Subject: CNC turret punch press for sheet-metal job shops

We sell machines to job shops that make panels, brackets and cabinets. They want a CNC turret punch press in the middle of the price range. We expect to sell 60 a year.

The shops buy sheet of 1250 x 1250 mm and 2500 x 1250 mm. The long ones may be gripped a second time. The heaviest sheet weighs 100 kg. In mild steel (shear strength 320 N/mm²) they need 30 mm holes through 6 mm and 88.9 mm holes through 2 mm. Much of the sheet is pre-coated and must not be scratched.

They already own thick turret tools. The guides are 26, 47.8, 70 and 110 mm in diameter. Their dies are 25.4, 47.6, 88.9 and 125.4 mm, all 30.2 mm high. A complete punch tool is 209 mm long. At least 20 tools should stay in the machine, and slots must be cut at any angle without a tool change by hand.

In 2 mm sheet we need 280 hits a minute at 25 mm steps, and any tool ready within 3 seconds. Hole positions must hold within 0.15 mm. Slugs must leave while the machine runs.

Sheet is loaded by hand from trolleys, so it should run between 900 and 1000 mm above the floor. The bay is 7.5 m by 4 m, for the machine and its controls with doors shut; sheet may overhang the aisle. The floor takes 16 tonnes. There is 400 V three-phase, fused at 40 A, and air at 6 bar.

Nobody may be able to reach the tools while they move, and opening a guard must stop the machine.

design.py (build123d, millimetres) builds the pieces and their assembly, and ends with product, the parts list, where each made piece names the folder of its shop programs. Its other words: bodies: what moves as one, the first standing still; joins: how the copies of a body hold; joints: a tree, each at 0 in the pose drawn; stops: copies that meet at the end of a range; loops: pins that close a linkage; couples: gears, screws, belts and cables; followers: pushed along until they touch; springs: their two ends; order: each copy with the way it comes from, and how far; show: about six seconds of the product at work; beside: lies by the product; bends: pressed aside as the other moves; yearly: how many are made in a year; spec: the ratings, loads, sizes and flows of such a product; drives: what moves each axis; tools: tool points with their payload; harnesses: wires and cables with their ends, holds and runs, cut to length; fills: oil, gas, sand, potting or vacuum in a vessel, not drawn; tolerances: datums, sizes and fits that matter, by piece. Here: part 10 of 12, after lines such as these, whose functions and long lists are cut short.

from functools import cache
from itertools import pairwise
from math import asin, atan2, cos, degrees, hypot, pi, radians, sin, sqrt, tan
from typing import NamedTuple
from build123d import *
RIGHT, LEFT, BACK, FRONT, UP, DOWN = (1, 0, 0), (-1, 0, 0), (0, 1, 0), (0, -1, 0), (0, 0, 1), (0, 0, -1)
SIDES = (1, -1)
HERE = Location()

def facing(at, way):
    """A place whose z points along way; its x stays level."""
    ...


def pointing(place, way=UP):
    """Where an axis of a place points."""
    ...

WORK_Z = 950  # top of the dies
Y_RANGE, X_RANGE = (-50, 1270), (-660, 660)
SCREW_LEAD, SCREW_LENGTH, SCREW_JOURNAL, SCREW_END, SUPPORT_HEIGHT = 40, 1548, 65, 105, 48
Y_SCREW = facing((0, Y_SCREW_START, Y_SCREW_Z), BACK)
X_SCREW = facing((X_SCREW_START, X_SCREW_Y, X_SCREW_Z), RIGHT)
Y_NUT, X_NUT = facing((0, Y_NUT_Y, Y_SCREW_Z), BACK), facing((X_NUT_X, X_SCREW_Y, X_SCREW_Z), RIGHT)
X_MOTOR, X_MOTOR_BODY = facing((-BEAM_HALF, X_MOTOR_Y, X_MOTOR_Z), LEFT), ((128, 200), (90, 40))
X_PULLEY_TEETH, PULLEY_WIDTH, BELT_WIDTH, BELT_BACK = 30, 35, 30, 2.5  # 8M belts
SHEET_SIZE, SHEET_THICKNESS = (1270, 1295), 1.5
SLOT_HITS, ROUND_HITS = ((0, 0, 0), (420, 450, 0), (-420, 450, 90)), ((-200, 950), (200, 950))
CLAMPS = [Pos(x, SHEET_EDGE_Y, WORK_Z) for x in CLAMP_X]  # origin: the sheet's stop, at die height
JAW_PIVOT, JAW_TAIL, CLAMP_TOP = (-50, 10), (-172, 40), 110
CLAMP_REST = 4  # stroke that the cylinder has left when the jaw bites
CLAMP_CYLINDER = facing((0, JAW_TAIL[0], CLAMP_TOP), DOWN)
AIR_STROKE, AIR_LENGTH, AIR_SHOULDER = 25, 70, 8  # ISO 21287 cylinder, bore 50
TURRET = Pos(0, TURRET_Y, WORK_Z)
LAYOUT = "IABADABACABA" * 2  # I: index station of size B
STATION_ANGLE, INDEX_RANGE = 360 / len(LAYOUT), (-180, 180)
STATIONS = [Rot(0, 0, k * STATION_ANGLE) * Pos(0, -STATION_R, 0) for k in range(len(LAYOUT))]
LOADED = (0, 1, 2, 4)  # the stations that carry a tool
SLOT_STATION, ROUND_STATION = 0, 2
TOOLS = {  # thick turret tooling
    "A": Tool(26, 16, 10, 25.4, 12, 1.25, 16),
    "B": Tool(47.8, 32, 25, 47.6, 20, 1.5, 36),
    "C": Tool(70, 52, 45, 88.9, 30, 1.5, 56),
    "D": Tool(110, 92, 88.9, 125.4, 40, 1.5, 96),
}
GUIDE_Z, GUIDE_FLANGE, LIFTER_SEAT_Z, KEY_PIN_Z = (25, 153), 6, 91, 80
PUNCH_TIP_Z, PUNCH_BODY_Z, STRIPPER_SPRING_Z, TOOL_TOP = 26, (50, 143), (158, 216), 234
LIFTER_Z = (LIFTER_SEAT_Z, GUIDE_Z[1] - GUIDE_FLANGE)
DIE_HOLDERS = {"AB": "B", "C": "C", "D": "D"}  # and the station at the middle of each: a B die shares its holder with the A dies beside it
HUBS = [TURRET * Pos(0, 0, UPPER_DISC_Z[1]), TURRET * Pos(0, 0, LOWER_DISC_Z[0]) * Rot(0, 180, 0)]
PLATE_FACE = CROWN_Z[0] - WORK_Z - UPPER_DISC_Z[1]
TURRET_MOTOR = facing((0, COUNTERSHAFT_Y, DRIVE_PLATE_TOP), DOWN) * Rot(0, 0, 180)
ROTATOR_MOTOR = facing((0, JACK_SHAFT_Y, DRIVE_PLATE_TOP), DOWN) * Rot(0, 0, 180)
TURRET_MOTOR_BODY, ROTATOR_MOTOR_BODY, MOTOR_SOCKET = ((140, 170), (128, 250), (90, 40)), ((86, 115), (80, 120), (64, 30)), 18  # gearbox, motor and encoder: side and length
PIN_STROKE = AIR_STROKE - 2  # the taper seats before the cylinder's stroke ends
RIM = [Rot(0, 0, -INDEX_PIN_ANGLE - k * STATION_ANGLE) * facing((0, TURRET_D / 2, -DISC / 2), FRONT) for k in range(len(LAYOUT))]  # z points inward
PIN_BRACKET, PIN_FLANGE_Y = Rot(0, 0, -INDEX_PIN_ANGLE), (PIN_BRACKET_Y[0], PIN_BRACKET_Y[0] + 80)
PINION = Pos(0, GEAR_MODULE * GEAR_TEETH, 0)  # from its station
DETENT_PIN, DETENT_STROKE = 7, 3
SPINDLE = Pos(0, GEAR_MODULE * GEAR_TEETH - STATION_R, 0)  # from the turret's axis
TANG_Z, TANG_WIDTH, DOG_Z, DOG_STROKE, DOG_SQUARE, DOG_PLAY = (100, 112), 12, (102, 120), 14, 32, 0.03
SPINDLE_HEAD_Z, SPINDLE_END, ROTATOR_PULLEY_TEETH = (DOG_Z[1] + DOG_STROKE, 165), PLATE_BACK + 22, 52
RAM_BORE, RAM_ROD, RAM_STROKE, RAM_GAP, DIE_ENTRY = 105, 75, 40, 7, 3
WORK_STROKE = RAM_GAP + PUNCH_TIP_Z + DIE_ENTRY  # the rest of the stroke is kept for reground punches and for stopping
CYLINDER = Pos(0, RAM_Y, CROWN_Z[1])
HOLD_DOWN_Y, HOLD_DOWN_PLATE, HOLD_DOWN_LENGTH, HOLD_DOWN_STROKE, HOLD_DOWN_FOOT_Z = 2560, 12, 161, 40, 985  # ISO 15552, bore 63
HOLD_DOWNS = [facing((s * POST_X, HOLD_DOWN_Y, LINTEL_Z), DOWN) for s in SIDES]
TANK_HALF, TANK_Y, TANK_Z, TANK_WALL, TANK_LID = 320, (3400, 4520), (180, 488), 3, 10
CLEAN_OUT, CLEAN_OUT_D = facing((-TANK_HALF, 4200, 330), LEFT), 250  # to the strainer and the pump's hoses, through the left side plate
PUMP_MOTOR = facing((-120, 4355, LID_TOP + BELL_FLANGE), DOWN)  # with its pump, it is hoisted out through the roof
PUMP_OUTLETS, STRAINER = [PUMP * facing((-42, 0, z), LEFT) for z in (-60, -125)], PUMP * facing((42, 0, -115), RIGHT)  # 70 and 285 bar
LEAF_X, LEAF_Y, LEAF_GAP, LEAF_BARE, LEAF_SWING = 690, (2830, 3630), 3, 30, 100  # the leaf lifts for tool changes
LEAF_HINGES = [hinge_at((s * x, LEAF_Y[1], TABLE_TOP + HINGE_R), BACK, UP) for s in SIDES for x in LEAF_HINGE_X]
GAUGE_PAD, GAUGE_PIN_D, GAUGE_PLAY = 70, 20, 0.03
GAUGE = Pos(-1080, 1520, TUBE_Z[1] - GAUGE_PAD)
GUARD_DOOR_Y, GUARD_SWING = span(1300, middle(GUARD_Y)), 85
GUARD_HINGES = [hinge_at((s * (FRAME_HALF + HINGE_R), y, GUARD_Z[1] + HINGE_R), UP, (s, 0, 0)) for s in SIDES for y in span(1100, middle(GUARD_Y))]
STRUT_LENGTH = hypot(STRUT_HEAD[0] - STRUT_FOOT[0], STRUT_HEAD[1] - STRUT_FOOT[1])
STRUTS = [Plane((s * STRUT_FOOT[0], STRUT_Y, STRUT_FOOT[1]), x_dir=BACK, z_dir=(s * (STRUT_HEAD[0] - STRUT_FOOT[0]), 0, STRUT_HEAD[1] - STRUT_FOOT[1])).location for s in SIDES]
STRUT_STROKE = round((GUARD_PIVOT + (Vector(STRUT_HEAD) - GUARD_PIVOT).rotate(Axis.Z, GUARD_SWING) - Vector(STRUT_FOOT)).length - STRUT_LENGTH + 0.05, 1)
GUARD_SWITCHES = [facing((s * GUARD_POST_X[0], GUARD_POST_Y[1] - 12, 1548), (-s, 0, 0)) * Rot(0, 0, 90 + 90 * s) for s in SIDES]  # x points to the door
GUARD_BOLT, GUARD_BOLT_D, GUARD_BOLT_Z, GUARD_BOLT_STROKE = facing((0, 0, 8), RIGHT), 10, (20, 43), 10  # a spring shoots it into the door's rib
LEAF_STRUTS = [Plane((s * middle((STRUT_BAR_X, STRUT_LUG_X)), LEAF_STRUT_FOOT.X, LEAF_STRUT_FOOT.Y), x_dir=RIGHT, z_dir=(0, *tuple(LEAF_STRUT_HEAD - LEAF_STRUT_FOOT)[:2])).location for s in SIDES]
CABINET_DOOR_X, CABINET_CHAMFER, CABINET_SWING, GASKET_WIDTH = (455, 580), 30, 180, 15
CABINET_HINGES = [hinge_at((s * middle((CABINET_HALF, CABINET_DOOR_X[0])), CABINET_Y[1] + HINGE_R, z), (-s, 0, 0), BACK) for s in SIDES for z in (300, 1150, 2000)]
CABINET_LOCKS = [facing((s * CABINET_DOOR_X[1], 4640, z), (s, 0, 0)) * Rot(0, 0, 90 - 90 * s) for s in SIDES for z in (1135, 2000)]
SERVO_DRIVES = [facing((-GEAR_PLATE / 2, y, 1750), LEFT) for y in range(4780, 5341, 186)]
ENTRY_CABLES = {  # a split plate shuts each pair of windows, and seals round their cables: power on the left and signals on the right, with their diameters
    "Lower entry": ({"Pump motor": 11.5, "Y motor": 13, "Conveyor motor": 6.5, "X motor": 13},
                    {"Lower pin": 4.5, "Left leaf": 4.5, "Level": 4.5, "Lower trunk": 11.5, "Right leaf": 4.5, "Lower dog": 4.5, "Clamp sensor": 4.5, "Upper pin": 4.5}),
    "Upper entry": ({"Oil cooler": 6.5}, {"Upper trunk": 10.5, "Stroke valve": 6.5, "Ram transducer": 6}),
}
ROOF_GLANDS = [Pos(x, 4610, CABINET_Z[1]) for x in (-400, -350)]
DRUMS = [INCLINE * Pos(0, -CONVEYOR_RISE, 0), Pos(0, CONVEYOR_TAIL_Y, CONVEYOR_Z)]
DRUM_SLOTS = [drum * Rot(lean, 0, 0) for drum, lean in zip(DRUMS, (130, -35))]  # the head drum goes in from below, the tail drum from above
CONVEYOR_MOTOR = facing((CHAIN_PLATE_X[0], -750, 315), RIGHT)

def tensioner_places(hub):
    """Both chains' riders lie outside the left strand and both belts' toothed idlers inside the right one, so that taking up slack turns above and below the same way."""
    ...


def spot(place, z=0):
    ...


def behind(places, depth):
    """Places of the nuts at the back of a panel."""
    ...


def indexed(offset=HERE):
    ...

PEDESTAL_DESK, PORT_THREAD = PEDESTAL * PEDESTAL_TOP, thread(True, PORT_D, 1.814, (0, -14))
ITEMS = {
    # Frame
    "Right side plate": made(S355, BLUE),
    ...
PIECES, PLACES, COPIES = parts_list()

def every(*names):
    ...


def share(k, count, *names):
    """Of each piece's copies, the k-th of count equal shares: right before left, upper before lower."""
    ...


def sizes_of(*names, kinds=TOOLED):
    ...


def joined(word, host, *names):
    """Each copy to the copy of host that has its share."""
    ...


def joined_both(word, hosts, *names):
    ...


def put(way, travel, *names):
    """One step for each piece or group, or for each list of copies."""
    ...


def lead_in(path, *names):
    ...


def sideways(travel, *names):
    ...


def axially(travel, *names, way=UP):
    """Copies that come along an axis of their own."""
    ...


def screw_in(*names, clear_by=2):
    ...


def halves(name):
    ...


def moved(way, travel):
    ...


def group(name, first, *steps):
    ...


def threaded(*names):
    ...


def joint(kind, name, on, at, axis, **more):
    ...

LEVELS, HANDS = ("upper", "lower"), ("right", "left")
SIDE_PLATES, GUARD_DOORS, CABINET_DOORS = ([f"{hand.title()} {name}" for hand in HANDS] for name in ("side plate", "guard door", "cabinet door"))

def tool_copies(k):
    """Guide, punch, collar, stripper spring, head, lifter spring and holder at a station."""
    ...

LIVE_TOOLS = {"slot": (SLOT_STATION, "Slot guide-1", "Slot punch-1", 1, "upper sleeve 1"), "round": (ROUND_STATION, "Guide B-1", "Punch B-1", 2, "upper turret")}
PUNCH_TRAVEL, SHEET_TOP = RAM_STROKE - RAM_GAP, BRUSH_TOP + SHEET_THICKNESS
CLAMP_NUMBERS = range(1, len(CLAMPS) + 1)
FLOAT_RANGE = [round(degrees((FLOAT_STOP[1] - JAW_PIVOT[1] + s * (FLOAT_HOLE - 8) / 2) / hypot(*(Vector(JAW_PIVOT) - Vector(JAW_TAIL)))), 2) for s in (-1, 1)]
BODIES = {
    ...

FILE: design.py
    **{f"clamp {n}": share(n - 1, len(CLAMPS), "Clamp rod", "Rod fork") for n in CLAMP_NUMBERS},
    **{f"jaw {n}": [f"Clamp jaw-{n}"] for n in CLAMP_NUMBERS},
    **{f"lower jaw {n}": [f"Lower jaw-{n}", f"Jaw pin-{n}"] for n in CLAMP_NUMBERS},
    "countershaft": every("Countershaft", "Countershaft sprocket", "Sprocket key", "Sprocket set screw", "Countershaft bearing inner", "Turret motor shaft"),
    "rotator": every("Jack shaft", "Phasing pulley", "Phasing pulley screw", "Jack pulley", "Jack key", "Jack pulley screw", "Jack shaft bearing inner", "Rotator motor shaft"),
    **{f"{level} pin": share(k, 2, "Index pin", "Pin rod") for k, level in enumerate(LEVELS)},
    **{f"{level} spindle": share(k, 2, "Rotator spindle", "Spindle pulley", "Spindle key", "Spindle pulley screw", "Spindle bearing inner", "Spindle locknut", "Dog cylinder") for k, level in enumerate(LEVELS)},
    **{f"{level} dog": share(k, 2, "Rotator dog", "Dog rod") for k, level in enumerate(LEVELS)},
    **{f"{level} idler": share(k, 2, "Idler roller") for k, level in enumerate(LEVELS)},
    **{f"{level} pinion {k + 1}": share(k, 2, f"{level.title()} index pinion", f"{level.title()} pinion locknut") for level in LEVELS for k in range(2)},
    **{f"{level} detent {k + 1}": share(k, 2, f"{level.title()} detent pin") for level in LEVELS for k in range(2)},
    "upper sleeve 1": [*share(0, 2, "Punch sleeve", "Upper sleeve locknut", "Lifter spring B", "Stop ring B", "Stop buffer B", "Stop screw B")],
    "upper sleeve 2": share(1, 2, "Punch sleeve", "Upper sleeve locknut"),
    "lower sleeve 1": [*share(0, 2, "Die sleeve", "Lower sleeve locknut", "Die screw B"), *every("Slot die", "Die key pin")],
    "lower sleeve 2": share(1, 2, "Die sleeve", "Lower sleeve locknut"),
    **{f"{name} guide": [guide, f"Collar B-{n}", f"Stripper spring B-{n}", *["Key pin-1"] * (name == "slot")] for name, (_, guide, _, n, _) in LIVE_TOOLS.items()},
    **{f"{name} punch": [point, f"Punch head B-{n}", COPIES["Head screw B"][n - 1]] for name, (_, _, point, n, _) in LIVE_TOOLS.items()},
    "ram": every("Ram", "Striker", "Piston seal", "Piston ring", "Position magnet"),
    **{f"{hand} hold-down": share(k, 2, "Hold-down rod", "Hold-down foot") for k, hand in enumerate(HANDS)},
    "gauge pin": every("Gauge rod", "Gauge pin"),
    "pump": every("Pump motor shaft", "Pump coupling", "Pump shaft"),
    "conveyor": ["Conveyor motor shaft-1", *share(0, 2, "Drive sprocket", "Drive set screw")],
    "head drum": [*every("Head drum", "Drum key"), *share(0, 2, "Drum bearing race"), *share(1, 2, "Drive sprocket", "Drive set screw")],
    "tail drum": ["Tail drum-1", *share(1, 2, "Drum bearing race")],
    **{f"{hand} guard": [f"{GUARD_DOORS[k]}-1", *share(k, 2, "Door rib", "Door tube", "Guard hinge leaf", "Guard window", "Glazing rubber", "Guard handle", "Guard handle screw", "Strut head screw")]
       for k, hand in enumerate(HANDS)},
    **{f"{hand} guard bolt": share(k, 2, "Guard bolt") for k, hand in enumerate(HANDS)},
    **{f"{hand} leaf strut rod": share(k, 2, "Leaf gas spring rod") for k, hand in enumerate(HANDS)},
    **{f"{hand} leaf strut": share(k, 2, "Leaf gas spring") for k, hand in enumerate(HANDS)},
    **{f"{hand} strut rod": share(k, 2, "Gas spring rod") for k, hand in enumerate(HANDS)},
    **{f"{hand} strut": share(k, 2, "Gas spring") for k, hand in enumerate(HANDS)},
    **{f"{hand} leaf": share(k, 2, "Leaf plate", "Leaf tube", "Leaf trim", "Leaf trim screw", "Table hinge leaf", "Leaf handle", "Leaf handle screw", "Leaf knob", "Leaf brush", "Leaf brush screw", "Strut lug", "Leaf head screw")
       for k, hand in enumerate(HANDS)},
    **{f"{hand} cabinet door": [f"{CABINET_DOORS[k]}-1", *share(k, 2, "Cabinet door cap", "Earth tab", "Cabinet hinge leaf", "Cabinet lock", "Cabinet lock nut")] for k, hand in enumerate(HANDS)},
    **{f"cabinet lock {k + 1}": share(k, len(CABINET_LOCKS), "Cabinet lock spindle", "Cabinet lock cam") for k in range(len(CABINET_LOCKS))},
}
BODIES["right cabinet door"] += every("Console", "Console cap", "Console stud", "Console screw", "CNC panel", "CNC screen", "CNC panel screw",
                                      "Button panel", "Button panel screw", "Console stop button",
                                      "Console selector", "Console button", "Console button nut")
TURRET_RIDERS = ([*sizes_of("Tool holder", kinds=TOOLS), *sizes_of("Guide", "Punch", "Collar", "Punch head", "Head screw", "Stripper spring", "Lifter spring", "Stop ring", "Stop buffer", "Stop screw")],
                 [*sizes_of("Die holder", "Die holder screw", kinds=DIE_HOLDERS), *sizes_of("Die", "Die screw"), "Gear cover", "Gear cover screw", "Turret brush", "Brush spacer", "Turret brush screw"])
ON_OWN_JOINTS = {copy for copies in BODIES.values() for copy in copies}
BODIES |= {f"{level} turret": [*every(*(f"{level.title()} {name}" for name in ("turret", "sleeve bush", "pinion bush", "detent plunger"))),
                               *share(k, 2, "Turret bearing cup", "Turret sprocket", "Turret sprocket screw", "Turret seal", "Bearing cap", "Index bush", "Thrust ring"),
                               *(copy for copy in every(*TURRET_RIDERS[k]) if copy not in ON_OWN_JOINTS)] for k, level in enumerate(LEVELS)}

JOINS = [
    *(join for plate in SIDE_PLATES for join in joined("weld", plate, "Deck", "Crown plate", "Front web", "Motor bulkhead", "Lower rib", "Upper rib", "Floor bearer")),
    *joined_both("weld", SIDE_PLATES, "Front foot plate", "Rear foot plate", "Rail gusset", "Table post", "Panel bracket", "Cover lug", "Guard hinge"),
    *joined("weld", "Deck", "Motor bulkhead", "Lower rib", "Screw pedestal", "Cable tray", "Slug chute"),
    *joined("weld", "Crown plate", "Front web", "Upper rib")[:-1],  # the last rib stands behind it
    *joined("weld", "Rail bearer", "Rail gusset"),
    *joined("weld", "Screw pedestal", "Switch bracket"),
    *joined_both("press", SIDE_PLATES, "Lift hole plug", "Hand hole plug"),
    *joined("weld", "End hood brow", "End hood", "End hood top"),
    *joined("weld", "Base end cover", "End cover top"),
    *joined("clamp", "Base end cover", "Edge trim", "Notch trim"),
    *joined("weld", "Rear roof cover", "Ram hood"),
    *joined("weld", "Ram hood", "Cooler duct"),
    *joined("weld", "Middle roof cover", "Ram hood nose"),
    *joined("weld", "Right front panel", "Service cover strip"),
    *joined("press", "Socket", "Plug"),  # pushed home and held by the plug's screw ring
    *joined("weld", "Beam tube", "Beam bulkhead", "Beam pad", "X rail pad", "Support pad", "Right arm", "Left arm", "Arm sole"),
    *joined_both("weld", ("Right arm", "Left arm"), "Arm sole"),
    *joined("weld", "Arm sole", "Arm boss"),
    *joined_both("press", ("Right arm", "Left arm"), "Arm plug"),
    *(join for axis in "XY" for join in joined("press", f"{axis} screw", f"{axis} fixed race", f"{axis} free race")),  # push fits, held by the locknut and a circlip
    *joined("press", "Clamp body", "Float dowel"),
    *joined("press", "Lower jaw", "Jaw pin"),
    *joined_both("press", ("Upper turret", "Lower turret"), "Turret bearing cup", "Bearing cap", "Index bush"),
    *joined("press", "Turret sprocket", "Turret seal"),
    *joined_both("press", ("Crown plate", "Deck"), "Pin bracket dowel"),
    *(join for level in ("Upper", "Lower") for join in joined("press", f"{level} turret", f"{level} sleeve bush", f"{level} pinion bush", f"{level} detent plunger")),
    *joined("press", "Upper turret", *sizes_of("Tool holder", kinds=TOOLS)),
    *([ring, f"{level.title()} turret-1", "press"] for k, level in enumerate(LEVELS) for ring in share(k, 2, "Thrust ring")),
    *joined("clamp", "Jack shaft", "Phasing pulley"),
    *joined("press", "Stub shaft", "Turret bearing cone"),
    *joined("press", "Countershaft", "Countershaft bearing inner"),
    *joined("press", "Jack shaft", "Jack shaft bearing inner"),
    *joined("press", "Deck", "Countershaft bearing outer", "Jack shaft bearing outer"),
    *joined_both("press", ("Crown plate", "Deck"), "Spindle bearing outer"),
    *joined("press", "Rotator spindle", "Spindle bearing inner"),
    *joined("press", "Slot guide", "Key pin"),
    *joined("press", "Slot die", "Die key pin"),
    *joined("press", "Ram", "Position magnet"),
    *joined("snap", "Ram", "Piston ring"),
    *joined("snap", "Ram cylinder", "Rod ring"),
    *([*pair, "rests"] for guide, *_, lifter, holder in (tool_copies(k) for k in LOADED if k not in (SLOT_STATION, ROUND_STATION)) for pair in ((guide, lifter), (lifter, holder))),
    *joined("weld", "Tank trough", "Tank end", "Tank baffle", "Tank foot", "Tank lid"),
    *joined("weld", "Tank lid", "Tank end"),
    *([f"{name}-{3 * k + n + 1}", arm, "weld"] for name in ("Table arm flange", "Table gusset") for k in range(2) for n, arm in enumerate(share(k, 2, "Table arm", "Rear table arm"))),
    *joined("weld", "Table arm flange", "Table gusset"),
    *joined("weld", "Inner table tube", "Table arm", "Rear table arm", "Strut bar"),
    *joined("weld", "Side bar", "Table arm", "Table plate"),
    *joined("weld", "Short table tube", "Rear table arm"),
    *joined("weld", "Table plate", "Inner table tube", "Outer table tube", "Short table tube", "Leaf ledge", "Leaf stop", "Back rail", "Table hinge"),
    ["Gauge pad-1", "Table plate-2", "weld"],
    *joined("glue", "Front centre plate", "Slot seal"),
    *joined("weld", "Leaf plate", "Leaf tube", "Strut lug", "Table hinge leaf"),
    *joined("weld", "Shelf", "Shelf bearer"),
    *joined_both("weld", GUARD_DOORS, "Guard hinge leaf", "Door rib"),
    *joined("weld", "Door tube", "Door rib"),
    *(join for wall in ("front", "rear") for join in joined("weld", f"Cabinet {wall} wall", "Cabinet roof", "Cabinet floor", "Gear plate")),
    *joined("weld", "Cabinet rear wall", "Cabinet hinge"),
    *joined("snap", "Cabinet rear wall", "Filter fan", "Outlet filter"),
    ["Terminal strip-1", "DIN rail-2", "snap"],
    *([copy, "DIN rail-1", "snap"] for copy in every("Power supply", "Safety relay", "Fuse strip")),
    *([copy, *other] for copy in every("Small starter", "Large starter", "Supply breaker") for other in (("DIN rail-2", "snap"), ("Busbar-1", "press"))),  # the busbar plugs into spring sockets
    *joined("snap", "Wiring duct", "Duct lid"),
    *joined_both("weld", CABINET_DOORS, "Cabinet door cap", "Earth tab"),
    *([copy, stile, "weld"] for k, stile in enumerate(every("Cabinet door cap")[::3]) for copy in share(k, 2, "Cabinet hinge leaf")),
    *joined("glue", "Cabinet front wall", "Cabinet gasket"),
    *joined("glue", "CNC panel", "CNC screen"),
    *joined("weld", "Console", "Console cap", "Console stud"),
    *joined("weld", "Pedestal column", "Pedestal foot", "Pedestal lid"),
    *joined("weld", "Conveyor pan", "Conveyor side"),
    *joined("weld", "Conveyor bed", "Conveyor side"),
    *joined("weld", "Conveyor head cover", "Conveyor side"),
    *joined("weld", "Conveyor side", "Conveyor lug"),
    *([stay, "Conveyor side-1", "weld"] for stay in every("Chain plate stay")),
    *joined_both("press", ("Head drum", "Tail drum"), "Drum bearing race"),  # push fits, locked by the races' own set screws
]

TURRETS_FREE = {f"{level} {name}": stroke for level in LEVELS for name, stroke in (("pin", PIN_STROKE), ("dog", DOG_STROKE))}

JOINTS = [
    joint("slide", "y axis", "frame", Y_NUT, BACK, range=list(Y_RANGE)),
    joint("hinge", "y screw", "frame", Y_SCREW, BACK),
    joint("slide", "x axis", "y axis", X_NUT, RIGHT, range=list(X_RANGE)),
    joint("hinge", "x screw", "y axis", X_SCREW, RIGHT),
    joint("hinge", "x motor", "y axis", X_MOTOR, RIGHT),
    *(joint("slide", f"clamp {n}", "x axis", place * CLAMP_CYLINDER, DOWN, range=[0, AIR_STROKE - CLAMP_REST]) for n, place in zip(CLAMP_NUMBERS, CLAMPS)),
    *(joint("hinge", f"lower jaw {n}", "x axis", place * Pos(0, *JAW_TAIL), RIGHT, range=list(FLOAT_RANGE), holds_by="load") for n, place in zip(CLAMP_NUMBERS, CLAMPS)),
    *(joint("hinge", f"jaw {n}", f"lower jaw {n}", place * Pos(0, *JAW_PIVOT), RIGHT) for n, place in zip(CLAMP_NUMBERS, CLAMPS)),
    joint("hinge", "upper turret", "frame", HUBS[0], UP, after=TURRETS_FREE),
    joint("hinge", "lower turret", "frame", HUBS[1], UP),
    joint("hinge", "countershaft", "frame", TURRET_MOTOR, UP),
    joint("hinge", "rotator", "frame", ROTATOR_MOTOR, UP, range=list(INDEX_RANGE)),
    *(one for level, hub in zip(LEVELS, HUBS) for one in (
        joint("slide", f"{level} pin", "frame", hub * RIM[0], pointing(hub * RIM[0], DOWN), range=[0, PIN_STROKE]),
        joint("hinge", f"{level} spindle", "frame", hub * SPINDLE * Pos(0, 0, PLATE_FACE), UP, range=list(INDEX_RANGE)),
        joint("slide", f"{level} dog", f"{level} spindle", hub * SPINDLE * Pos(0, 0, DOG_Z[1]), pointing(hub), range=[0, DOG_STROKE]),
        joint("hinge", f"{level} idler", "frame", tensioner_places(hub)[1] * Pos(0, 0, SPINDLE_HEAD_Z[1] + PULLEY_WIDTH / 2), UP),
        *(joint("hinge", f"{level} {name} {k + 1}", f"{level} turret", Pos(0, 0, hub.position.Z - WORK_Z) * place, UP)
          for name, offset in (("pinion", PINION), ("sleeve", HERE)) for k, place in enumerate(indexed(offset))))),
    *(joint("slide", f"{level} detent {k + 1}", f"{level} turret", place, DOWN, range=[0, DETENT_STROKE]) for level in LEVELS for k, place in enumerate(ITEMS[f"{level.title()} detent pin"].places)),
    joint("slide", "ram", "frame", CYLINDER, DOWN, range=[0, RAM_STROKE]),
    *(one for name, (k, _, _, _, host) in LIVE_TOOLS.items() for one in (
        joint("slide", f"{name} guide", host, TURRET * STATIONS[k] * Pos(0, 0, KEY_PIN_Z), DOWN, range=[0, WORK_Z + GUIDE_Z[0] - SHEET_TOP]),
        joint("slide", f"{name} punch", host, TURRET * STATIONS[k] * Pos(0, 0, KEY_PIN_Z), DOWN, range=[0, PUNCH_TRAVEL]))),
    *(joint("slide", f"{hand} hold-down", "frame", place, DOWN, range=[0, HOLD_DOWN_FOOT_Z - WORK_Z]) for hand, place in zip(HANDS, HOLD_DOWNS)),
    joint("slide", "gauge pin", "frame", GAUGE, UP, range=[0, AIR_STROKE]),
    joint("hinge", "pump", "frame", PUMP_MOTOR, DOWN),
    joint("hinge", "conveyor", "frame", CONVEYOR_MOTOR, RIGHT),
    joint("hinge", "head drum", "frame", DRUMS[0], RIGHT),
    joint("hinge", "tail drum", "frame", DRUMS[1], RIGHT),
    *(one for k, (hand, s) in enumerate(zip(HANDS, SIDES)) for one in (
        joint("hinge", f"{hand} guard", "frame", GUARD_HINGES[2 * k], (0, -s, 0), range=[0, GUARD_SWING], after={f"{hand} guard bolt": GUARD_BOLT_STROKE}, holds_by=share(k, 2, "Gas spring", "Gas spring rod")),
        joint("slide", f"{hand} guard bolt", "frame", GUARD_SWITCHES[k] * GUARD_BOLT * Pos(0, 0, GUARD_BOLT_Z[0]), FRONT, range=[0, GUARD_BOLT_STROKE]),
        joint("hinge", f"{hand} strut rod", "frame", STRUTS[k], BACK),
        joint("slide", f"{hand} strut", f"{hand} strut rod", STRUTS[k], pointing(STRUTS[k]), range=[0, STRUT_STROKE]),
        joint("hinge", f"{hand} leaf", "frame", LEAF_HINGES[2 * k], LEFT, range=[0, LEAF_SWING], holds_by=share(k, 2, "Leaf gas spring", "Leaf gas spring rod")),
        joint("hinge", f"{hand} leaf strut rod", "frame", LEAF_STRUTS[k], RIGHT),
        joint("slide", f"{hand} leaf strut", f"{hand} leaf strut rod", LEAF_STRUTS[k], pointing(LEAF_STRUTS[k]), range=[0, STRUT_STROKE]),
        joint("hinge", f"{hand} cabinet door", "frame", CABINET_HINGES[3 * k], (0, 0, s), range=[0, CABINET_SWING], after={f"cabinet lock {2 * k + n}": 90 for n in (1, 2)}, holds_by="hand"))),
    *(joint("hinge", f"cabinet lock {k + 1}", f"{HANDS[k // 2]} cabinet door", place, pointing(place), range=[0, 90], holds_by=share(k, 4, "Cabinet lock", "Cabinet lock spindle"))
      for k, place in enumerate(CABINET_LOCKS)),
]

STOPS = [
    *({"joint": "y axis", "at": at, "between": ["Y nut bracket-1", f"Y buffer-{k + 1}"]} for k, at in enumerate(Y_RANGE)),
    *({"joint": "x axis", "at": at, "between": ["Carriage-1", f"X buffer-{2 - k}"]} for k, at in enumerate(X_RANGE)),
    *({"joint": f"{name} guide", "at": 0, "between": [guide, f"Stop ring B-{n}"]} for name, (_, guide, _, n, _) in LIVE_TOOLS.items()),
    {"joint": "ram", "at": 0, "between": ["Ram-1", "Manifold-1"]},
    {"joint": "ram", "at": RAM_STROKE, "between": ["Ram-1", "Ram cylinder-1"]},
    *({"joint": f"{hand} guard", "at": 0, "between": [f"{GUARD_DOORS[k]}-1", f"Guard post-{k + 1}"]} for k, hand in enumerate(HANDS)),
    *({"joint": f"{hand} leaf", "at": at, "between": share(k, 2, "Leaf plate", stop)} for k, hand in enumerate(HANDS) for at, stop in ((0, "Leaf ledge"), (LEAF_SWING, "Leaf stop"))),
    *({"joint": f"{hand} hold-down", "at": HOLD_DOWN_FOOT_Z - WORK_Z, "between": share(k, 2, "Hold-down foot", "Hold-down puck")} for k, hand in enumerate(HANDS)),
]

LOOPS = [
    *({"between": [f"jaw {n}", f"clamp {n}"], "at": spot(place * Pos(0, *JAW_TAIL)), "axis": list(RIGHT), "type": "slot", "along": list(BACK)} for n, place in zip(CLAMP_NUMBERS, CLAMPS)),
    *({"between": [f"{hand} strut", f"{hand} guard"], "at": spot(place, STRUT_LENGTH), "axis": list(BACK)} for hand, place in zip(HANDS, STRUTS)),
    *({"between": [f"{hand} leaf strut", f"{hand} leaf"], "at": spot(place, STRUT_LENGTH), "axis": list(RIGHT)} for hand, place in zip(HANDS, LEAF_STRUTS)),
]

COUPLES = [
    *({"follows": f"{axis} screw", "drive": f"{axis} axis", "ratio": -360 / SCREW_LEAD, "between": every(f"{axis.upper()} screw", f"{axis.upper()} nut"), "unit": True} for axis in "xy"),
    {"follows": "x motor", "drive": "x screw", "between": ["X motor pulley-1", "X screw pulley-1"], "belt": "X belt-1"},
    {"follows": "countershaft", "drive": "upper turret", "between": ["Countershaft sprocket-1", "Turret sprocket-1"], "belt": "Turret chain-1"},
    {"follows": "lower turret", "drive": "countershaft", "between": ["Turret sprocket-2", "Countershaft sprocket-2"], "belt": "Turret chain-2"},
    *({"follows": f"{level} {name}", "drive": "rotator", "between": [COPIES[wheel][k], every("Phasing pulley", "Jack pulley")[k]], "belt": f"Rotator belt-{k + 1}"}
      for name, wheel in (("spindle", "Spindle pulley"), ("idler", "Idler roller")) for k, level in enumerate(LEVELS)),
    *({"follows": f"{level} sleeve {k + 1}", "drive": f"{level} pinion {k + 1}", "ratio": -1, "between": share(k, 2, sleeve, f"{level.title()} index pinion")}
      for level, sleeve in zip(LEVELS, ("Punch sleeve", "Die sleeve")) for k in range(2)),
    {"follows": "head drum", "drive": "conveyor", "between": ["Drive sprocket-2", "Drive sprocket-1"], "belt": "Drive chain-1"},
    {"follows": "tail drum", "drive": "head drum", "between": ["Tail drum-1", "Head drum-1"], "belt": "Slat belt-1"},
]

FOLLOWERS = [
    *({"joint": f"{level} pinion 1", "between": [f"{level.title()} index pinion-1", f"Rotator dog-{k + 1}"], "pushed": True} for k, level in enumerate(LEVELS)),
    *({"joint": f"{level} detent {k + 1}", "between": share(k, 2, f"{level.title()} detent pin", f"{level.title()} index pinion"), "toward": -1} for level in LEVELS for k in range(2)),
    *({"joint": f"{name} punch", "between": [f"Punch head B-{n}", "Striker-1"], "toward": -1} for name, (_, _, _, n, _) in LIVE_TOOLS.items()),
    *({"joint": f"{name} guide", "between": [f"Collar B-{n}", point], "toward": 1} for name, (_, _, point, n, _) in LIVE_TOOLS.items()),
]

SPRINGS = [{"copy": f"{spring} B-{n}", "from": [seat, spot(TURRET * STATIONS[k], z[0])], "to": [pressed, spot(TURRET * STATIONS[k], z[1])]}
           for name, (k, _, _, n, host) in LIVE_TOOLS.items()
           for spring, seat, pressed, z in (("Lifter spring", host, f"{name} guide", LIFTER_Z), ("Stripper spring", f"{name} guide", f"{name} punch", STRIPPER_SPRING_Z))]


def drive(name, by, rated, peak, speed, brake=False):
    return {"joint": name, "by": by, "rated": rated, "peak": peak, "speed": speed, "brake": brake}


DRIVES = [
    drive("y axis", every("Y motor", "Y motor shaft"), 3960, 10000, 1000),
    drive("x axis", every("X motor", "X motor shaft"), 2120, 6360, 1333),
    drive("upper turret", every("Turret motor", "Turret motor shaft"), 1030, 2000, 160, brake=True),
    drive("rotator", every("Rotator motor", "Rotator motor shaft"), 45, 120, 600),
    drive("ram", every("Manifold", "Ram"), 217000, 220000, 300),  # 285 bar on the piston, less 70 to 63 bar under it
    drive("pump", every("Pump motor", "Pump motor shaft"), 72, 160, 8700),
    drive("conveyor", every("Conveyor motor", "Conveyor motor shaft"), 20, 30, 162),
    drive("gauge pin", every("Gauge cylinder", "Gauge rod"), 1050, 1170, 150),  # air at 6 bar
    *(drive(f"clamp {n}", share(n - 1, len(CLAMPS), "Clamp cylinder", "Clamp rod"), 1050, 1170, 150) for n in CLAMP_NUMBERS),
    *(drive(f"{level} pin", share(k, 2, "Pin cylinder", "Pin rod"), 1050, 1170, 250) for k, level in enumerate(LEVELS)),
    *(drive(f"{level} dog", share(k, 2, "Dog cylinder", "Dog rod"), 330, 370, 150) for k, level in enumerate(LEVELS)),  # on the rod side, less the spring
    *(drive(f"{hand} hold-down", share(k, 2, "Hold-down cylinder", "Hold-down rod"), 1680, 1870, 150) for k, hand in enumerate(HANDS)),
    *(drive(f"{hand} guard bolt", share(k, 2, "Guard switch", "Guard bolt"), 8, 12, 100) for k, hand in enumerate(HANDS)),
]


def tool_steps(k):
    """Each tool is built and set to length on the bench, with its stop ring, then dropped into its station and screwed down."""
    guide, *stack, lifter, _ = tool_copies(k)
    key = axially(16, [guide.replace("Slot guide", "Key pin")]) if LAYOUT[k] == "I" else []
    size, number = stack[-1].removeprefix("Punch head ").split("-")
    lock_screw = screw_in([COPIES[f"Head screw {size}"][int(number) - 1]], clear_by=15)
    ring, buffers, screws = (share(int(number) - 1, len(COPIES[f"Stop ring {size}"]), f"Stop {name} {size}") for name in ("ring", "buffer", "screw"))
    return [group(f"stop {k + 1}", ring, *put(UP, 20, buffers)),
            group(f"tool {k + 1}", guide, *put(UP, 140, f"@stop {k + 1}", *([copy] for copy in stack)), *lock_screw, *put(DOWN, 140, [lifter]), *key), *put(UP, 140, f"@tool {k + 1}", screws)]


def turret_steps(k):
    """A turret with its bearings, stub shaft, sprocket and index stations."""
    level, sleeve, (hub_side, far_side) = LEVELS[k].title(), ("Punch sleeve", "Die sleeve")[k], (UP, DOWN)[::SIDES[k]]
    bearings = [share(2 * k + n, 4, "Turret bearing cone", "Turret bearing cup") for n in range(2)]
    return [*axially(30, share(k, 2, "Index bush"), way=DOWN), *put(hub_side, 40, bearings[0]), *put(far_side, 70, bearings[1]),
            *put(UP, 220, share(k, 2, "Thrust ring"), f"{level} sleeve bush", f"{level} pinion bush", every(f"{level} detent plunger", f"{level} detent pin"), sleeve, f"{level} index pinion"),
            *put(DOWN, 130, f"{level} sleeve locknut", f"{level} pinion locknut"),
            *put(hub_side, 20, share(k, 2, "Turret sprocket"), share(k, 2, "Turret seal")), *screw_in(share(k, 2, "Turret sprocket screw")),
            *put(hub_side, 240, share(k, 2, "Stub shaft")), *put(far_side, 40, share(k, 2, "Turret locknut"), share(k, 2, "Bearing cap"))]


def pin_steps(k, rise):
    name = f"{LEVELS[k]} pin unit"
    return [group(name, share(k, 2, "Pin cylinder", "Pin rod"), *axially(25, share(k, 2, "Index pin")), *axially(145, share(k, 2, "Pin bracket"), way=FRONT), *screw_in(share(k, 2, "Pin cylinder screw"))),
            *lead_in([moved(pointing(HUBS[k] * PIN_BRACKET, BACK), AIR_STROKE), *rise], f"@{name}"), *screw_in(*(share(2 * k + n, 4, "Pin bracket screw") for n in range(2)), clear_by=(20, 400)[k]),
            *lead_in([moved(pointing(HUBS[k], DOWN), 55), moved(pointing(HUBS[k] * PIN_BRACKET, BACK), 110), *rise], share(k, 2, "Pin bracket dowel"))]


def spindle_steps(k):
    (beyond, within), name = (UP, DOWN)[::SIDES[k]], f"{LEVELS[k]} rotator"
    bearings = [share(2 * k + n, 4, "Spindle bearing inner", "Spindle bearing outer") for n in range(2)]
    return [group(name, share(k, 2, "Rotator spindle"), *put(BACK, 10, share(k, 2, "Spindle key")), *put(beyond, 150, share(k, 2, "Spindle pulley"), bearings[0]),
                  *screw_in(share(k, 2, "Spindle pulley screw"), clear_by=30)),
            *put(within, 80, f"@{name}"), *put(beyond, 45, bearings[1], share(k, 2, "Spindle locknut")),
            *put(beyond, 185, share(k, 2, "Dog cylinder", "Dog rod")), *put(within, 20, share(k, 2, "Rotator dog"))]


def keyed_wheels(wheel, key, set_screw):
    return [step for copies in zip(*map(every, (key, wheel, set_screw))) for step in (*put(BACK, 12, [copies[0]]), *put(DOWN, 780, [copies[1]]), *screw_in([copies[2]], clear_by=30))]


def drive_shaft_steps(name, shaft_name, wheels, path):
    return [group(name, f"{shaft_name}-1", *wheels), *put(UP, 25, every(f"{shaft_name} bearing inner", f"{shaft_name} bearing outer")), *lead_in(path, f"@{name}")]


def ball_screw_group(axis, way):
    back = tuple(-v for v in way)
    return group(f"{axis} screw unit", every(f"{axis} screw", f"{axis} nut"), *put(way, 1500, f"{axis} nut bracket"), *screw_in(f"{axis} nut screw"),
                 *put(way, 35, every(f"{axis} free support", f"{axis} free race")), *put(back, 110, every(f"{axis} fixed support", f"{axis} fixed race"), f"{axis} locknut"),
                 *axially(10, f"{axis} screw key", way=BACK))


def clamp_steps(k):
    def own(*names):
        return share(k, len(CLAMPS), *names)

    return [group(f"clamp drive {k + 1}", own("Clamp cylinder", "Clamp rod"), *put(DOWN, 30, own("Rod fork"))),
            group(f"sheet clamp {k + 1}", own("Clamp jaw"), *put(FRONT, 40, f"@clamp drive {k + 1}"), *put(DOWN, 120, own("Clamp body"), own("Lower jaw")),
                  *axially(26, own("Float dowel")), *put(RIGHT, 85, own("Jaw pin")), *screw_in(own("Clamp cylinder screw"))),
            *put(RIGHT, 1000, f"@sheet clamp {k + 1}"), *screw_in(own("Clamp lock screw"))]


def side_steps(k):
    """Side table, leaf and shelf of one side."""
    def own(*names):
        return [share(k, 2, name) for name in names]

    hand, (out, inward) = HANDS[k], (RIGHT, LEFT)[::SIDES[k]]
    gauge = [*put(DOWN, 20, "Gauge pad"), *put(DOWN, 40, every("Gauge cylinder", "Gauge rod")), *screw_in("Gauge cylinder screw"), *put(UP, 40, "Gauge pin")] if k else []
    return [group(f"{hand} table", *own("Table plate"), *put(DOWN, 100, *own("Inner table tube", "Outer table tube", "Short table tube", "Leaf ledge", "Table arm", "Rear table arm", "Side bar")),
                  *put(inward, 30, *own("Table arm flange")), *put(DOWN, 200, *own("Table gusset")), *put(out, 20, *own("Strut bar")), *put(inward, 110, *own("Leaf switch")), *put(BACK, 30, *own("Back rail")), *gauge),
            group(f"{hand} table leaf", *own("Leaf plate"), *put(DOWN, 20, *own("Leaf tube", "Strut lug", "Leaf knob")), *put(out, 20, *own("Leaf trim", "Leaf handle")),
                  *screw_in(*own("Leaf trim screw", "Leaf handle screw"))),
            group(f"{hand} shelf", *own("Shelf"), *put(DOWN, 50, *own("Shelf bearer"))),
            *put(out, 400, f"@{hand} table"), *screw_in(*own("Table arm screw")),
            *put(UP, 200, f"@{hand} table leaf"), *put(UP, 40, share(k, 2, "Table hinge", "Table hinge leaf"), *own("Leaf stop")),
            *put(BACK, 100, share(k, 2, "Leaf gas spring", "Leaf gas spring rod")), *axially(32, *own("Leaf foot screw")), *lead_in([moved(inward, 32), (0, 0, -100)], *own("Leaf head screw")),
            *put(out, 20, *own("Front trim", "Rear trim")), *put(UP, 20, [f"{hand.title()} side brush-1"], *own("Leaf brush")),
            *screw_in(*own("Front trim screw", "Rear trim screw", "Side brush screw", "Leaf brush screw"))]


def guard_steps(k):
    def own(*names):
        return [share(k, 2, name) for name in names]

    hand, (out, inward) = HANDS[k], (RIGHT, LEFT)[::SIDES[k]]
    near, far = own("Guard cheek", "Mirrored guard cheek")[::SIDES[k]]
    return [*put(out, 250, near), *screw_in(share(2 * k, 4, "Cheek screw")),
            group(f"{hand} post", *own("Guard post"), *put(inward, 30, share(k, 2, "Guard switch", "Guard bolt")), *screw_in(*own("Guard switch screw"), clear_by=30)),
            *put(BACK, 90, f"@{hand} post"), *screw_in(*own("Guard post bolt")),
            *lead_in([(0, 80, 0), moved(out, 250)], share(k, 2, "Gas spring", "Gas spring rod")), *axially(35, *own("Strut foot screw")),
            group(f"{hand} door frame", *own("Door tube"), *(step for rib, way in zip(*own("Door rib"), (FRONT, BACK)) for step in put(way, 20, [rib]))),
            group(f"{hand} door", f"{GUARD_DOORS[k]}-1", *put(inward, 200, f"@{hand} door frame"), *put(out, 20, *own("Glazing rubber", "Guard window", "Guard handle")),
                  *screw_in(*own("Guard handle screw"))),
            *lead_in([moved(BACK, GUARD_BOLT_STROKE), moved(out, 250)], f"@{hand} door"), *put(UP, 30, share(k, 2, "Guard hinge", "Guard hinge leaf")),
            *lead_in([(0, -35, 0), (0, 0, -580)], *own("Strut head screw")), *put(out, 250, far), *screw_in(share(2 * k + 1, 4, "Cheek screw"))]


def lock_steps(name, k=0, count=1):
    return [*axially(140, share(k, count, f"{name} lock", f"{name} lock spindle"), share(k, count, f"{name} lock nut")),
            *axially(10, share(k, count, f"{name} lock cam"), way=DOWN)]


ORDER = [
    # The frame is welded, machined, painted and levelled.
    {"put": ["Left side plate-1"]},
    *put(RIGHT, 700, "Deck", "Crown plate", "Front web", "Motor bulkhead", "Lower rib", "Upper rib", "Floor bearer", "Screw pedestal", "Switch bracket", "Cable tray", "Slug chute", "Right side plate"),
    *sideways(300, "Front foot plate", "Rear foot plate", "Rail gusset", "Table post", "Cover lug", "Rail bearer", "Panel stud", "Panel bracket", "Levelling mount", "Lift hole plug"),
    *screw_in(*halves("Mount bolt")), *axially(650, "Air unit", "Lubricator", "Valve terminal", "Junction box"), *axially(650, "Unit screw"),
    *lead_in([(0, 0, 260), (800, 0, 0)], "Y limit switch"),
    # Lower turret and Y drive
    *put(UP, 220, "Anvil shim", "Anvil"), *screw_in("Anvil screw", clear_by=300), *spindle_steps(0), *spindle_steps(1),
    group("keyed die", "Slot die-1", *axially(16, "Die key pin")),
    group("die turret", "Lower turret-1", *turret_steps(1), *put(UP, 80, "Gear cover", *sizes_of("Die holder", kinds=DIE_HOLDERS)), *screw_in("Gear cover screw", *sizes_of("Die holder screw", kinds=DIE_HOLDERS)),
          *put(UP, 35, *sizes_of("Die"), "@keyed die"), *screw_in(*sizes_of("Die screw")), *put(UP, 60, "Brush spacer", "Turret brush"), *screw_in("Turret brush screw")),
    *lead_in([(0, 0, 215), (1300, 0, 0)], "@die turret"), *screw_in(share(1, 2, "Stub shaft screw")), *pin_steps(1, [(0, 0, 420)]),
    *(step for k, s in enumerate(SIDES) for step in lead_in([(0, s * 15, 0), (0, 0, 300)], share(k, 2, "Y buffer"))),
    ball_screw_group("Y", BACK), *lead_in([(0, 0, 240), (800, 0, 0)], "@Y screw unit"), *screw_in("Y fixed support screw", "Y free support screw", clear_by=150),
    *put(FRONT, 140, "Y coupling"), *put(FRONT, 700, every("Y motor", "Y motor shaft")), *screw_in("Y motor screw"),
    *put(UP, 50, "Y rail"), *screw_in("Y rail screw"), *put(FRONT, 900, share(1, 2, "Y block")), *put(FRONT, 320, share(0, 2, "Y block")),
    *put(UP, 450, every("Y energy chain", "Y chain end"), share(0, 3, "Line clamp screw")),
    # Centre tables and upper turret
    group("centre table", "Front centre plate-1", *put(DOWN, 10, "Slot seal")),
    *lead_in([(0, 0, 50), (1300, 0, 0)], "@centre table", "Rear centre plate"), *screw_in("Centre plate screw"),
    *lead_in([(0, 0, 45), (1300, 0, 0)], "Front centre brush", "Rear centre brush"), *screw_in("Centre brush screw"), *put(UP, 80, "Clamp sensor"), *put(UP, 40, "Hold-down puck"), *screw_in(*halves("Puck screw"), clear_by=40),
    group("punch turret", "Upper turret-1", *turret_steps(0), *put(UP, 120, *sizes_of("Tool holder", kinds=TOOLS)),
          *(step for k in LOADED for step in tool_steps(k))),
    *lead_in([(0, 0, -6), (1300, 0, 0)], "@punch turret"), *screw_in(share(0, 2, "Stub shaft screw")), *pin_steps(0, [(400, 0, 0)]),
    *axially(20, "Grease nipple"),
    # Turret drive and rotator
    *drive_shaft_steps("jack shaft unit", "Jack shaft", [*put(DOWN, 780, "Phasing pulley"), *screw_in("Phasing pulley screw", clear_by=30), *keyed_wheels("Jack pulley", "Jack key", "Jack pulley screw")], [(0, 0, 830)]),
    *drive_shaft_steps("countershaft unit", "Countershaft", keyed_wheels("Countershaft sprocket", "Sprocket key", "Sprocket set screw"), [(0, 0, 20), (0, 21.5, 0), (0, 0, 810)]),
    *lead_in([(0, 0, -15), (-700, 0, 0)], "Chain guide hanger", "Chain guide"), *screw_in("Chain guide screw"),
    *threaded("Rotator belt", "Turret chain"),
    *(step for k, s in enumerate(SIDES) for step in (
        *lead_in([(-25, 40, 0), (0, 0, -s * 210), (-s * 160, 0, 0), (0, 190, 0), (-s * 400, 0, 0)], share(k, 2, "Idler axle", "Idler roller")),
        *lead_in([(0, 0, -s * 240), (0, 70, 0), (-s * 600, 0, 0)], share(2 * k + 1, 4, "Tensioner screw")),
        *lead_in([(-3, 110, 0), (0, 0, -s * 210), (-400, 0, 0)], share(k, 2, "Chain tensioner")), *lead_in([(0, 0, -s * 240), (-400, 0, 0)], share(2 * k, 4, "Tensioner screw")))),
    *put(UP, 50, "Drive plate"), *screw_in("Drive plate screw"),
    *put(UP, 110, every("Rotator motor", "Rotator motor shaft"), every("Turret motor", "Turret motor shaft")), *screw_in("Rotator motor screw", "Turret motor screw"),
    # Hold-downs and ram
    *(step for k, hand in enumerate(HANDS) for step in (
        group(f"{hand} hold-down unit", share(k, 2, "Hold-down cylinder", "Hold-down rod"), *put(DOWN, 40, share(k, 2, "Hold-down foot")), *put(UP, 10, share(k, 2, "Hold-down plate")),
              *screw_in(share(k, 2, "Hold-down screw"))),
        *put((SIDES[k], 0, 0), 300, f"@{hand} hold-down unit"))),
    *screw_in(*halves("Hold-down plate screw")),
    group("piston", "Ram-1", *put(UP, 50, "Piston ring", "Piston seal")),
    group("cylinder head", "Manifold-1", *axially(20, every("Port plug")[1:], "Return plug", "Return adapter", "Pressure switch"), *put(DOWN, 50, "Check valve", "Dump valve", "Head O-ring")),
    group("ram unit", "Ram cylinder-1", *axially(20, ["Port plug-1"]), *put(DOWN, 145, *halves("Rod ring"), "Rod seal", "Rod wiper"), *put(UP, 300, "@piston", "Position magnet"), *put(DOWN, 40, "Striker"),
          *put(UP, 200, "Port O-ring", "@cylinder head", "Ram transducer"),
          *put(UP, 30, "Stroke valve", "Pressure valve", "Accumulator gauge", "Accumulator"), *screw_in("Stroke valve screw", "Pressure valve screw")),
    *put(UP, 820, "@ram unit"), *screw_in("Cylinder screw"),
    # The beam is built on trestles and passed through the throat.
    group("X slide", "Carriage-1", *put(FRONT, 30, share(1, 2, "Grease distributor"), "X block"), *screw_in(share(1, 2, "Distributor screw"), "X block screw")),
    group("beam", "Beam tube-1", *sideways(20, "Beam bulkhead"), *put(DOWN, 20, "Beam pad"), *put(BACK, 20, "X rail pad"), *put(UP, 20, "Support pad"),
          *put(FRONT, 20, "Right arm", "Left arm"), *put(DOWN, 60, "Arm sole", "Arm boss"), *put(BACK, 30, "X rail"), *screw_in("X rail screw"),
          *put(UP, 20, share(0, 2, "Grease distributor")), *screw_in(share(0, 2, "Distributor screw")), *put(RIGHT, 1700, "@X slide"), *put(BACK, 30, "X limit switch", "Dovetail bar"), *screw_in("Dovetail screw"),
          *(step for k in range(len(CLAMPS)) for step in clamp_steps(k))),
    *lead_in([(0, 0, 15), (0, 200, 0), (1900, 0, 0)], "@beam"), *lead_in([(0, 550, 0), (0, 0, 200), (1500, 0, 0)], "Chain hanger"),
    *lead_in([(0, 0, 20), (-60, 0, 0), (0, 0, -60), (-800, 0, 0)], "Chain end screw"),
    *axially(230, "Arm block screw", "Beam block screw", "Y bracket screw", "Hanger screw"), *axially(20, "Arm plug"),
    ball_screw_group("X", RIGHT), *lead_in([(0, 0, 5), (-1700, 0, 0)], "@X screw unit"), *screw_in("X fixed support screw", "X free support screw", "X bracket screw"),
    *put(LEFT, 70, "Motor end plate"), *put(RIGHT, 2400, "Ribbed cover"), *put(RIGHT, 20, "Right end plate"), *screw_in("End plate screw", "Ribbed cover screw"), *axially(15, "X buffer"),
    *lead_in([(0, 0, 30), (0, 200, 0)], "Air rail"), *lead_in([(0, 200, 0), (1500, 0, 0)], "Air rail screw"),
    *put(BACK, 100, every("X energy chain", "X chain end"), *(share(k, 3, "Line clamp screw") for k in (1, 2))),
    *put(RIGHT, 65, every("X motor", "X motor shaft")), *put(LEFT, 60, "Motor nut plate"), *screw_in("X motor screw", clear_by=300), *put(LEFT, 50, "X motor pulley", "X screw pulley"),
    *axially(30, "X motor pulley screw", "X screw pulley screw"), *threaded("X belt"),  # endless: it is slipped over both pulleys while the motor is slack
    *axially(10, "Belt cover spacer"), *put(LEFT, 110, "Belt cover"), *screw_in("Belt cover screw"),
    # Power pack and conveyor
    group("pump set", every("Pump motor", "Pump motor shaft"), *put(DOWN, 160, "Pump coupling", "Bell housing", every("Pump", "Pump shaft")), *screw_in("Pump screw")),
    group("valve block", "Pump block-1", *axially(80, "Charging valve", "Relief valve", "Inlet adapter", "Return pipe")),
    group("power pack", "Tank trough-1", *put(UP, 320, "Tank end", "Tank baffle", "Tank lid"), *put(DOWN, 20, "Tank foot", "Tank mount"),
          *put(UP, 320, "@valve block"), *screw_in("Pump block screw"), *put(UP, 320, "@pump set", "Return filter", "Breather", "Level switch"), *screw_in("Filter screw"), *axially(15, "Oil gauge"),
          *(step for copy, seat in zip(every("Pump motor screw"), ITEMS["Pump motor screw"].places) for step in lead_in([(0, 0, 47), moved(pointing(seat, RIGHT), 40)], [copy])),
          *lead_in([moved(pointing(STRAINER), 18), (0, *tuple(CLEAN_OUT.position - STRAINER.position)[1:]), (-600, 0, 0)], "Suction strainer")),
    *put(BACK, 1200, "@power pack"), *screw_in("Tank mount screw"),
    {"put": ["Cover yoke-1"], "turn": {"at": spot(CLEAN_OUT * Pos(CLEAN_OUT_D / 2 + 15, 0, -TANK_WALL)), "axis": list(DOWN), "angle": 90}, "path": [[0, CLEAN_OUT_D / 2, 0], [-600, 0, 0]]},
    *axially(120, "Clean-out cover"), *axially(20, "Hose adapter"), *put(UP, 20, "Oil cooler"), *screw_in("Cooler screw"), *put(UP, 30, "Return damper"),
    group("scrap conveyor", "Conveyor pan-1", *sideways(60, "Conveyor side", "Conveyor lug"), *put(UP, 80, "Conveyor bed"), *put(RIGHT, 20, "Chain plate stay"), *axially(100, "Conveyor head cover"),
          *(step for slot, name in zip(DRUM_SLOTS, ("Head drum", "Tail drum")) for step in put(pointing(slot), 160, name)),
          *axially(150, every("Drum bearing", "Drum bearing race")), *screw_in("Drum bearing screw"), *threaded("Slat belt"),
          *axially(10, "Drum key", way=BACK), *put(RIGHT, 50, "Chain plate"), *screw_in("Chain plate screw"),
          *put(LEFT, 40, every("Conveyor motor", "Conveyor motor shaft")), *screw_in("Conveyor motor screw"),
          *put(RIGHT, 35, "Drive sprocket"), *screw_in("Drive set screw"), *threaded("Drive chain"), *put(RIGHT, 55, "Chain case spacer", "Chain case"), *screw_in("Chain case screw")),
    *put(FRONT, 3000, "@scrap conveyor"), *lead_in([(0, 0, 32), (0, -620, 0)], "Conveyor lug screw"),
    # Cabinet; the cables are laid next.
    group("cabinet", "Cabinet front wall-1", *put(BACK, 50, "Cabinet floor", "Cabinet roof", "Gear plate", "Cabinet rear wall"), *put(DOWN, 35, "Cabinet foot"), *screw_in("Cabinet foot bolt"),
          *axially(500, "Servo drive", "Controller", "DIN rail", "Wiring duct", "Board spacer", "Interface board"), *screw_in("Drive screw", "DIN rail screw", "Duct screw", "Board screw"),
          *axially(20, "Plate grommet"), *axially(120, "Filter fan", "Outlet filter"),
          *axially(60, "Roof gland", "Roof gland nut", "Mains gland", "Mains gland nut", "Main switch handle", "Main switch nut"), *put(FRONT, 20, "Main switch")),
    *put(BACK, 100, "@cabinet"), *screw_in(*halves("Cabinet screw"), clear_by=45),
    *axially(600, "Small starter", "Large starter", "Supply breaker", "Power supply", "Safety relay", "Terminal strip", "Fuse strip"), *lead_in([(0, 0, 20), (-600, 0, 0)], "Busbar"),
    *axially(20, *ENTRY_CABLES),
    # Tables, covers and guards
    *sideways(300, "Turret skirt"), *put(RIGHT, 300, "Right drive guard"), *put(LEFT, 300, "Left drive guard"), *screw_in("Skirt screw", "Drive guard screw"),
    *side_steps(0), *side_steps(1),
    group("service panel", "Right front panel-1", *put(LEFT, 20, "Service cover strip"), *axially(20, "Socket", "Socket nut")),
    *put(RIGHT, 60, "@service panel"), *put(LEFT, 60, "Left front panel"), *sideways(60, "Middle panel", "Rear panel", "Hand hole plug"), *screw_in("Panel screw"),
    *put(UP, 20, "Rail cover"),
    group("end cover", "Base end cover-1", *put(UP, 10, "End cover top"), *put(FRONT, 10, "Edge trim"), *put(DOWN, 100, "Notch trim"), *axially(50, "End stop button", "End stop nut")),
    *lead_in([(0, -90, 0), (0, 0, 300)], "@end cover"), *screw_in("End cover screw", "Rail cover screw"),
    *put(RIGHT, 20, "Service cover"), *screw_in("Service cover screw"),  # when the leads behind it are plugged in
    *(step for hand, s in zip(HANDS, SIDES) for step in lead_in([(0, -700, 0), (s * 300, 0, 0)], f"@{hand} shelf")), *screw_in("Shelf bolt"),
    *(step for k, s in enumerate(SIDES) for step in lead_in([(0, 0, -160), (s * 700, 0, 0)], share(k, 2, "Shelf bar"))), *screw_in("Shelf bar bolt"),
    *guard_steps(0), *guard_steps(1),
    group("middle roof", "Middle roof cover-1", *put(UP, 20, "Ram hood nose")),
    group("rear roof", "Rear roof cover-1", *put(UP, 20, "Ram hood", "Hood gland"), *put(DOWN, 20, "Hood gland nut"), *put(DOWN, 160, *halves("Cooler duct"))),
    group("hood", "End hood-1", *put(UP, 120, "End hood brow"), *put(BACK, 120, "End hood top")),
    *axially(10, "Hood spacer", "Roof spacer"), *put(FRONT, 500, "@hood"), *put(UP, 250, "Front roof cover", "@middle roof", "@rear roof"),
    *screw_in("Hood screw", "Roof screw"),
    # Cabinet doors and pedestal
    *axially(20, "Duct lid"),
    group("console unit", "Console-1", *axially(60, "Console cap"), *put(LEFT, 60, "Console stud"),
          *put(RIGHT, 60, every("CNC panel", "CNC screen"), "Button panel", "Console stop button", "Console selector", "Console button"),
          *axially(50, "Console button nut"), *screw_in("CNC panel screw", "Button panel screw")),
    group("console door", "Right cabinet door-1", *axially(60, share(0, 2, "Cabinet door cap"), way=BACK), *axially(20, share(0, 2, "Earth tab")), *put(RIGHT, 20, "@console unit"), *screw_in("Console screw"), *lock_steps("Cabinet", 0, 2)),
    group("plain door", "Left cabinet door-1", *axially(60, share(1, 2, "Cabinet door cap"), way=BACK), *axially(20, share(1, 2, "Earth tab")), *lock_steps("Cabinet", 1, 2)),
    *lead_in([(0, 20, 0), (60, 0, 0)], "@console door"), *lead_in([(0, 20, 0), (-60, 0, 0)], "@plain door"), *put(BACK, 20, every("Cabinet hinge", "Cabinet hinge leaf")),
    *threaded("Cabinet gasket"),  # laid from the roll, with the doors open
    group("pedestal", "Pedestal foot-1", *put(UP, 20, "Pedestal column", "Pedestal lid"), *axially(55, "Pedestal stop button", "Pedestal selector", "Start button"),
          *lead_in([moved(pointing(PEDESTAL_DESK), -55), (7, 0, 0)], "Pedestal button nut"), *axially(60, "Pedestal gland", "Pedestal gland nut")),
    *axially(20, "Plug"), *put(UP, 200, "@pedestal", "Foot switch"), *put(FRONT, 20, "Pedestal cover"), *screw_in("Pedestal screw"), *lead_in([(0, 20, 0), (2000, 0, 0)], "Sheet"),
]


def hit(x, y, **more):
    return [{"move": {"x axis": x, "y axis": y, **more}, "seconds": 0.8}, {"move": {"ram": WORK_STROKE}, "seconds": 0.15}, {"move": {"ram": 0}, "seconds": 0.15}]


def clamps_at(stroke):
    return {"move": {f"{name} {n}": value for n in CLAMP_NUMBERS for name, value in (("clamp", stroke), ("lower jaw", 0))}, "seconds": 0.3}


SHOW = [
    {"move": {"x axis": GAUGE.position.X + GAUGE_PIN_D / 2 + SHEET_SIZE[0] / 2, "gauge pin": AIR_STROKE}, "seconds": 0.7},
    clamps_at(AIR_STROKE - CLAMP_REST),
    clamps_at(0),
    {"move": {"gauge pin": 0}, "seconds": 0.3},
    *(step for x, y, angle in SLOT_HITS for step in hit(x, y, rotator=-angle)),
    {"move": {"rotator": 0}, "seconds": 0.2},
    {"move": TURRETS_FREE, "seconds": 0.15},
    {"move": {"upper turret": -ROUND_STATION * STATION_ANGLE}, "seconds": 0.5},
    {"move": {f"{level} pin": 0 for level in LEVELS}, "seconds": 0.15},
    *(step for x, y in ROUND_HITS for step in hit(x, y)),
    {"move": {"x axis": 0, "y axis": 0, "conveyor": 180}, "seconds": 1.2},
]

# Supplies: 400 V three-phase, 37 A, fused at 40 A, from the works through the main switch to the busbar; 24 V, 20 A, from the cabinet's supply, each branch behind its fuse; air at 6 bar.
# The servo drives share one starter, and a bus from the controller that also carries their 24 V and safe torque off.
# Y motor 11 A, X motor 8 A: servo drives 3 and 4, one-cable leads through the frame, and the Y energy chain for X.
# Turret motor 8 A with its 24 V brake, rotator motor 2 A: servo drives 1 and 2, one-cable leads in the two conduits over the roof.
# Pump motor 21 A, cooler fan 0.8 A, conveyor motor 0.4 A: a starter each, four-core cables through the frame. Cabinet fan 0.8 A: 24 V.
# Stroke valve 2 A and ram transducer: screened cables to the controller, which closes the ram's position loop.
# Clamp sensor: a lead along the right side plate to the controller's probe input, which latches X at each edge of a jaw.
# Pressure valve 1.3 A, grease pump 0.8 A, eight air valves, two guard locks, four contactors: outputs of the interface board, which switch to 0 V.
# Limit, reed, oil and air pressure and level switches, pedestal and foot switch: its inputs, by the two junction boxes or by leads of their own.
# Three stop buttons, both guard locks and both table leaves: two channels in series to the safety relay. Its contacts feed SAFE_24V,
# without which the contactors drop, the drives lose their torque, and the dump valves let off oil and air.
# The controller draws the guard bolts only when turret, rotator and ram stand still.
# The grease pump feeds a distributor on the beam and one on the carriage; each serves four guide blocks and a ball nut.


def end_at(copy, by, place, z=0, **more):
    return {"on": copy, "by": by, "at": spot(place, z), "out": list(pointing(place)), "row": list(pointing(place, RIGHT)), **more}


def grip(use, k=0, z=0):
    place = ITEMS[use].places[k]
    return {"by": COPIES[use][k], "at": spot(place, z), "along": list(pointing(place))}


def harness(name, ends, runs, cables, after="Busbar-1", **more):
    """Runs are (first, points it is led through, last) with an optional dict of their cover; LENGTHS has their free lengths."""
    return {"name": name, "after": after, "ends": ends, "cables": cables, **more,
            "runs": [{"via": [first, length, *map(list, way), last], **dict(*how)} for (first, way, last, *how), length in zip(runs, LENGTHS[name], strict=True)]}


def cable(kind, d, first, last, cores):
    return {"kind": kind, "d": d, "from": first, "to": last, "cores": [[net, str(pin), str(pin), colour, amps] for pin, (net, colour, amps) in enumerate(cores, 1)]}


def phases(name, amps):
    return [*((f"{name}_{phase}", colour, amps) for phase, colour in zip("UVW", ("brown", "black", "grey"))), ("PE", "green-yellow", 0)]


def servo_cable(name, amps, brake=False):
    cores = [*phases(name, amps), (f"{name}_ENC+", "white 0.34 mm2", 0.1), (f"{name}_ENC-", "blue 0.34 mm2", 0.1), *[(f"{name}_BRAKE+", "red 1 mm2", 0.8), (f"{name}_BRAKE-", "violet 1 mm2", 0.8)] * brake]
    return cable("8x1.5 screened servo chain cable", 13, "drive", "motor", cores)


def held_way(first, way, last, tag="mount"):
    """The holds and runs of a way that has points and holds."""
    holds, runs, points = {}, [], []
    for point in way:
        if isinstance(point, dict):
            holds[mount := f"{tag} {len(holds) + 1}"] = point
            runs, first, points = [*runs, (first, points, mount)], mount, []
        else:
            points.append(point)
    return holds, [*runs, (first, points, last)]


def one_line(name, ends, way, line, **when):
    """A cable or hose from end to end."""
    first, last = ends
    holds, runs = held_way(first, way, last)
    return harness(name, ends, runs, [{**line, "from": first, "to": last}], holds=holds, **when)


def lead(name, first, last, kind, d, cores, way=(), **when):
    return one_line(name, {"in": first, "out": last}, way, cable(kind, d, "in", "out", cores), **when)


def servo_ends(k, name, screws, body, **more):
    socket = behind(ITEMS[name].places, sum(length for _, length in body) + MOTOR_SOCKET - screws.seats[0].position.Z)[0]
    side = facing((0, 165, 200), BACK) if k < len(ROOF_GLANDS) else facing((0, -165, 200), FRONT)
    return {"drive": end_at(f"Servo drive-{k + 1}", "pluggable 5.08 8", SERVO_DRIVES[k] * side, fitted_in_place=True, keyed=f"coding pin {k + 1}"),
            "motor": end_at(f"{name}-1", "M23 8", socket, keyed=f"insert position {k + 1}", **more)}
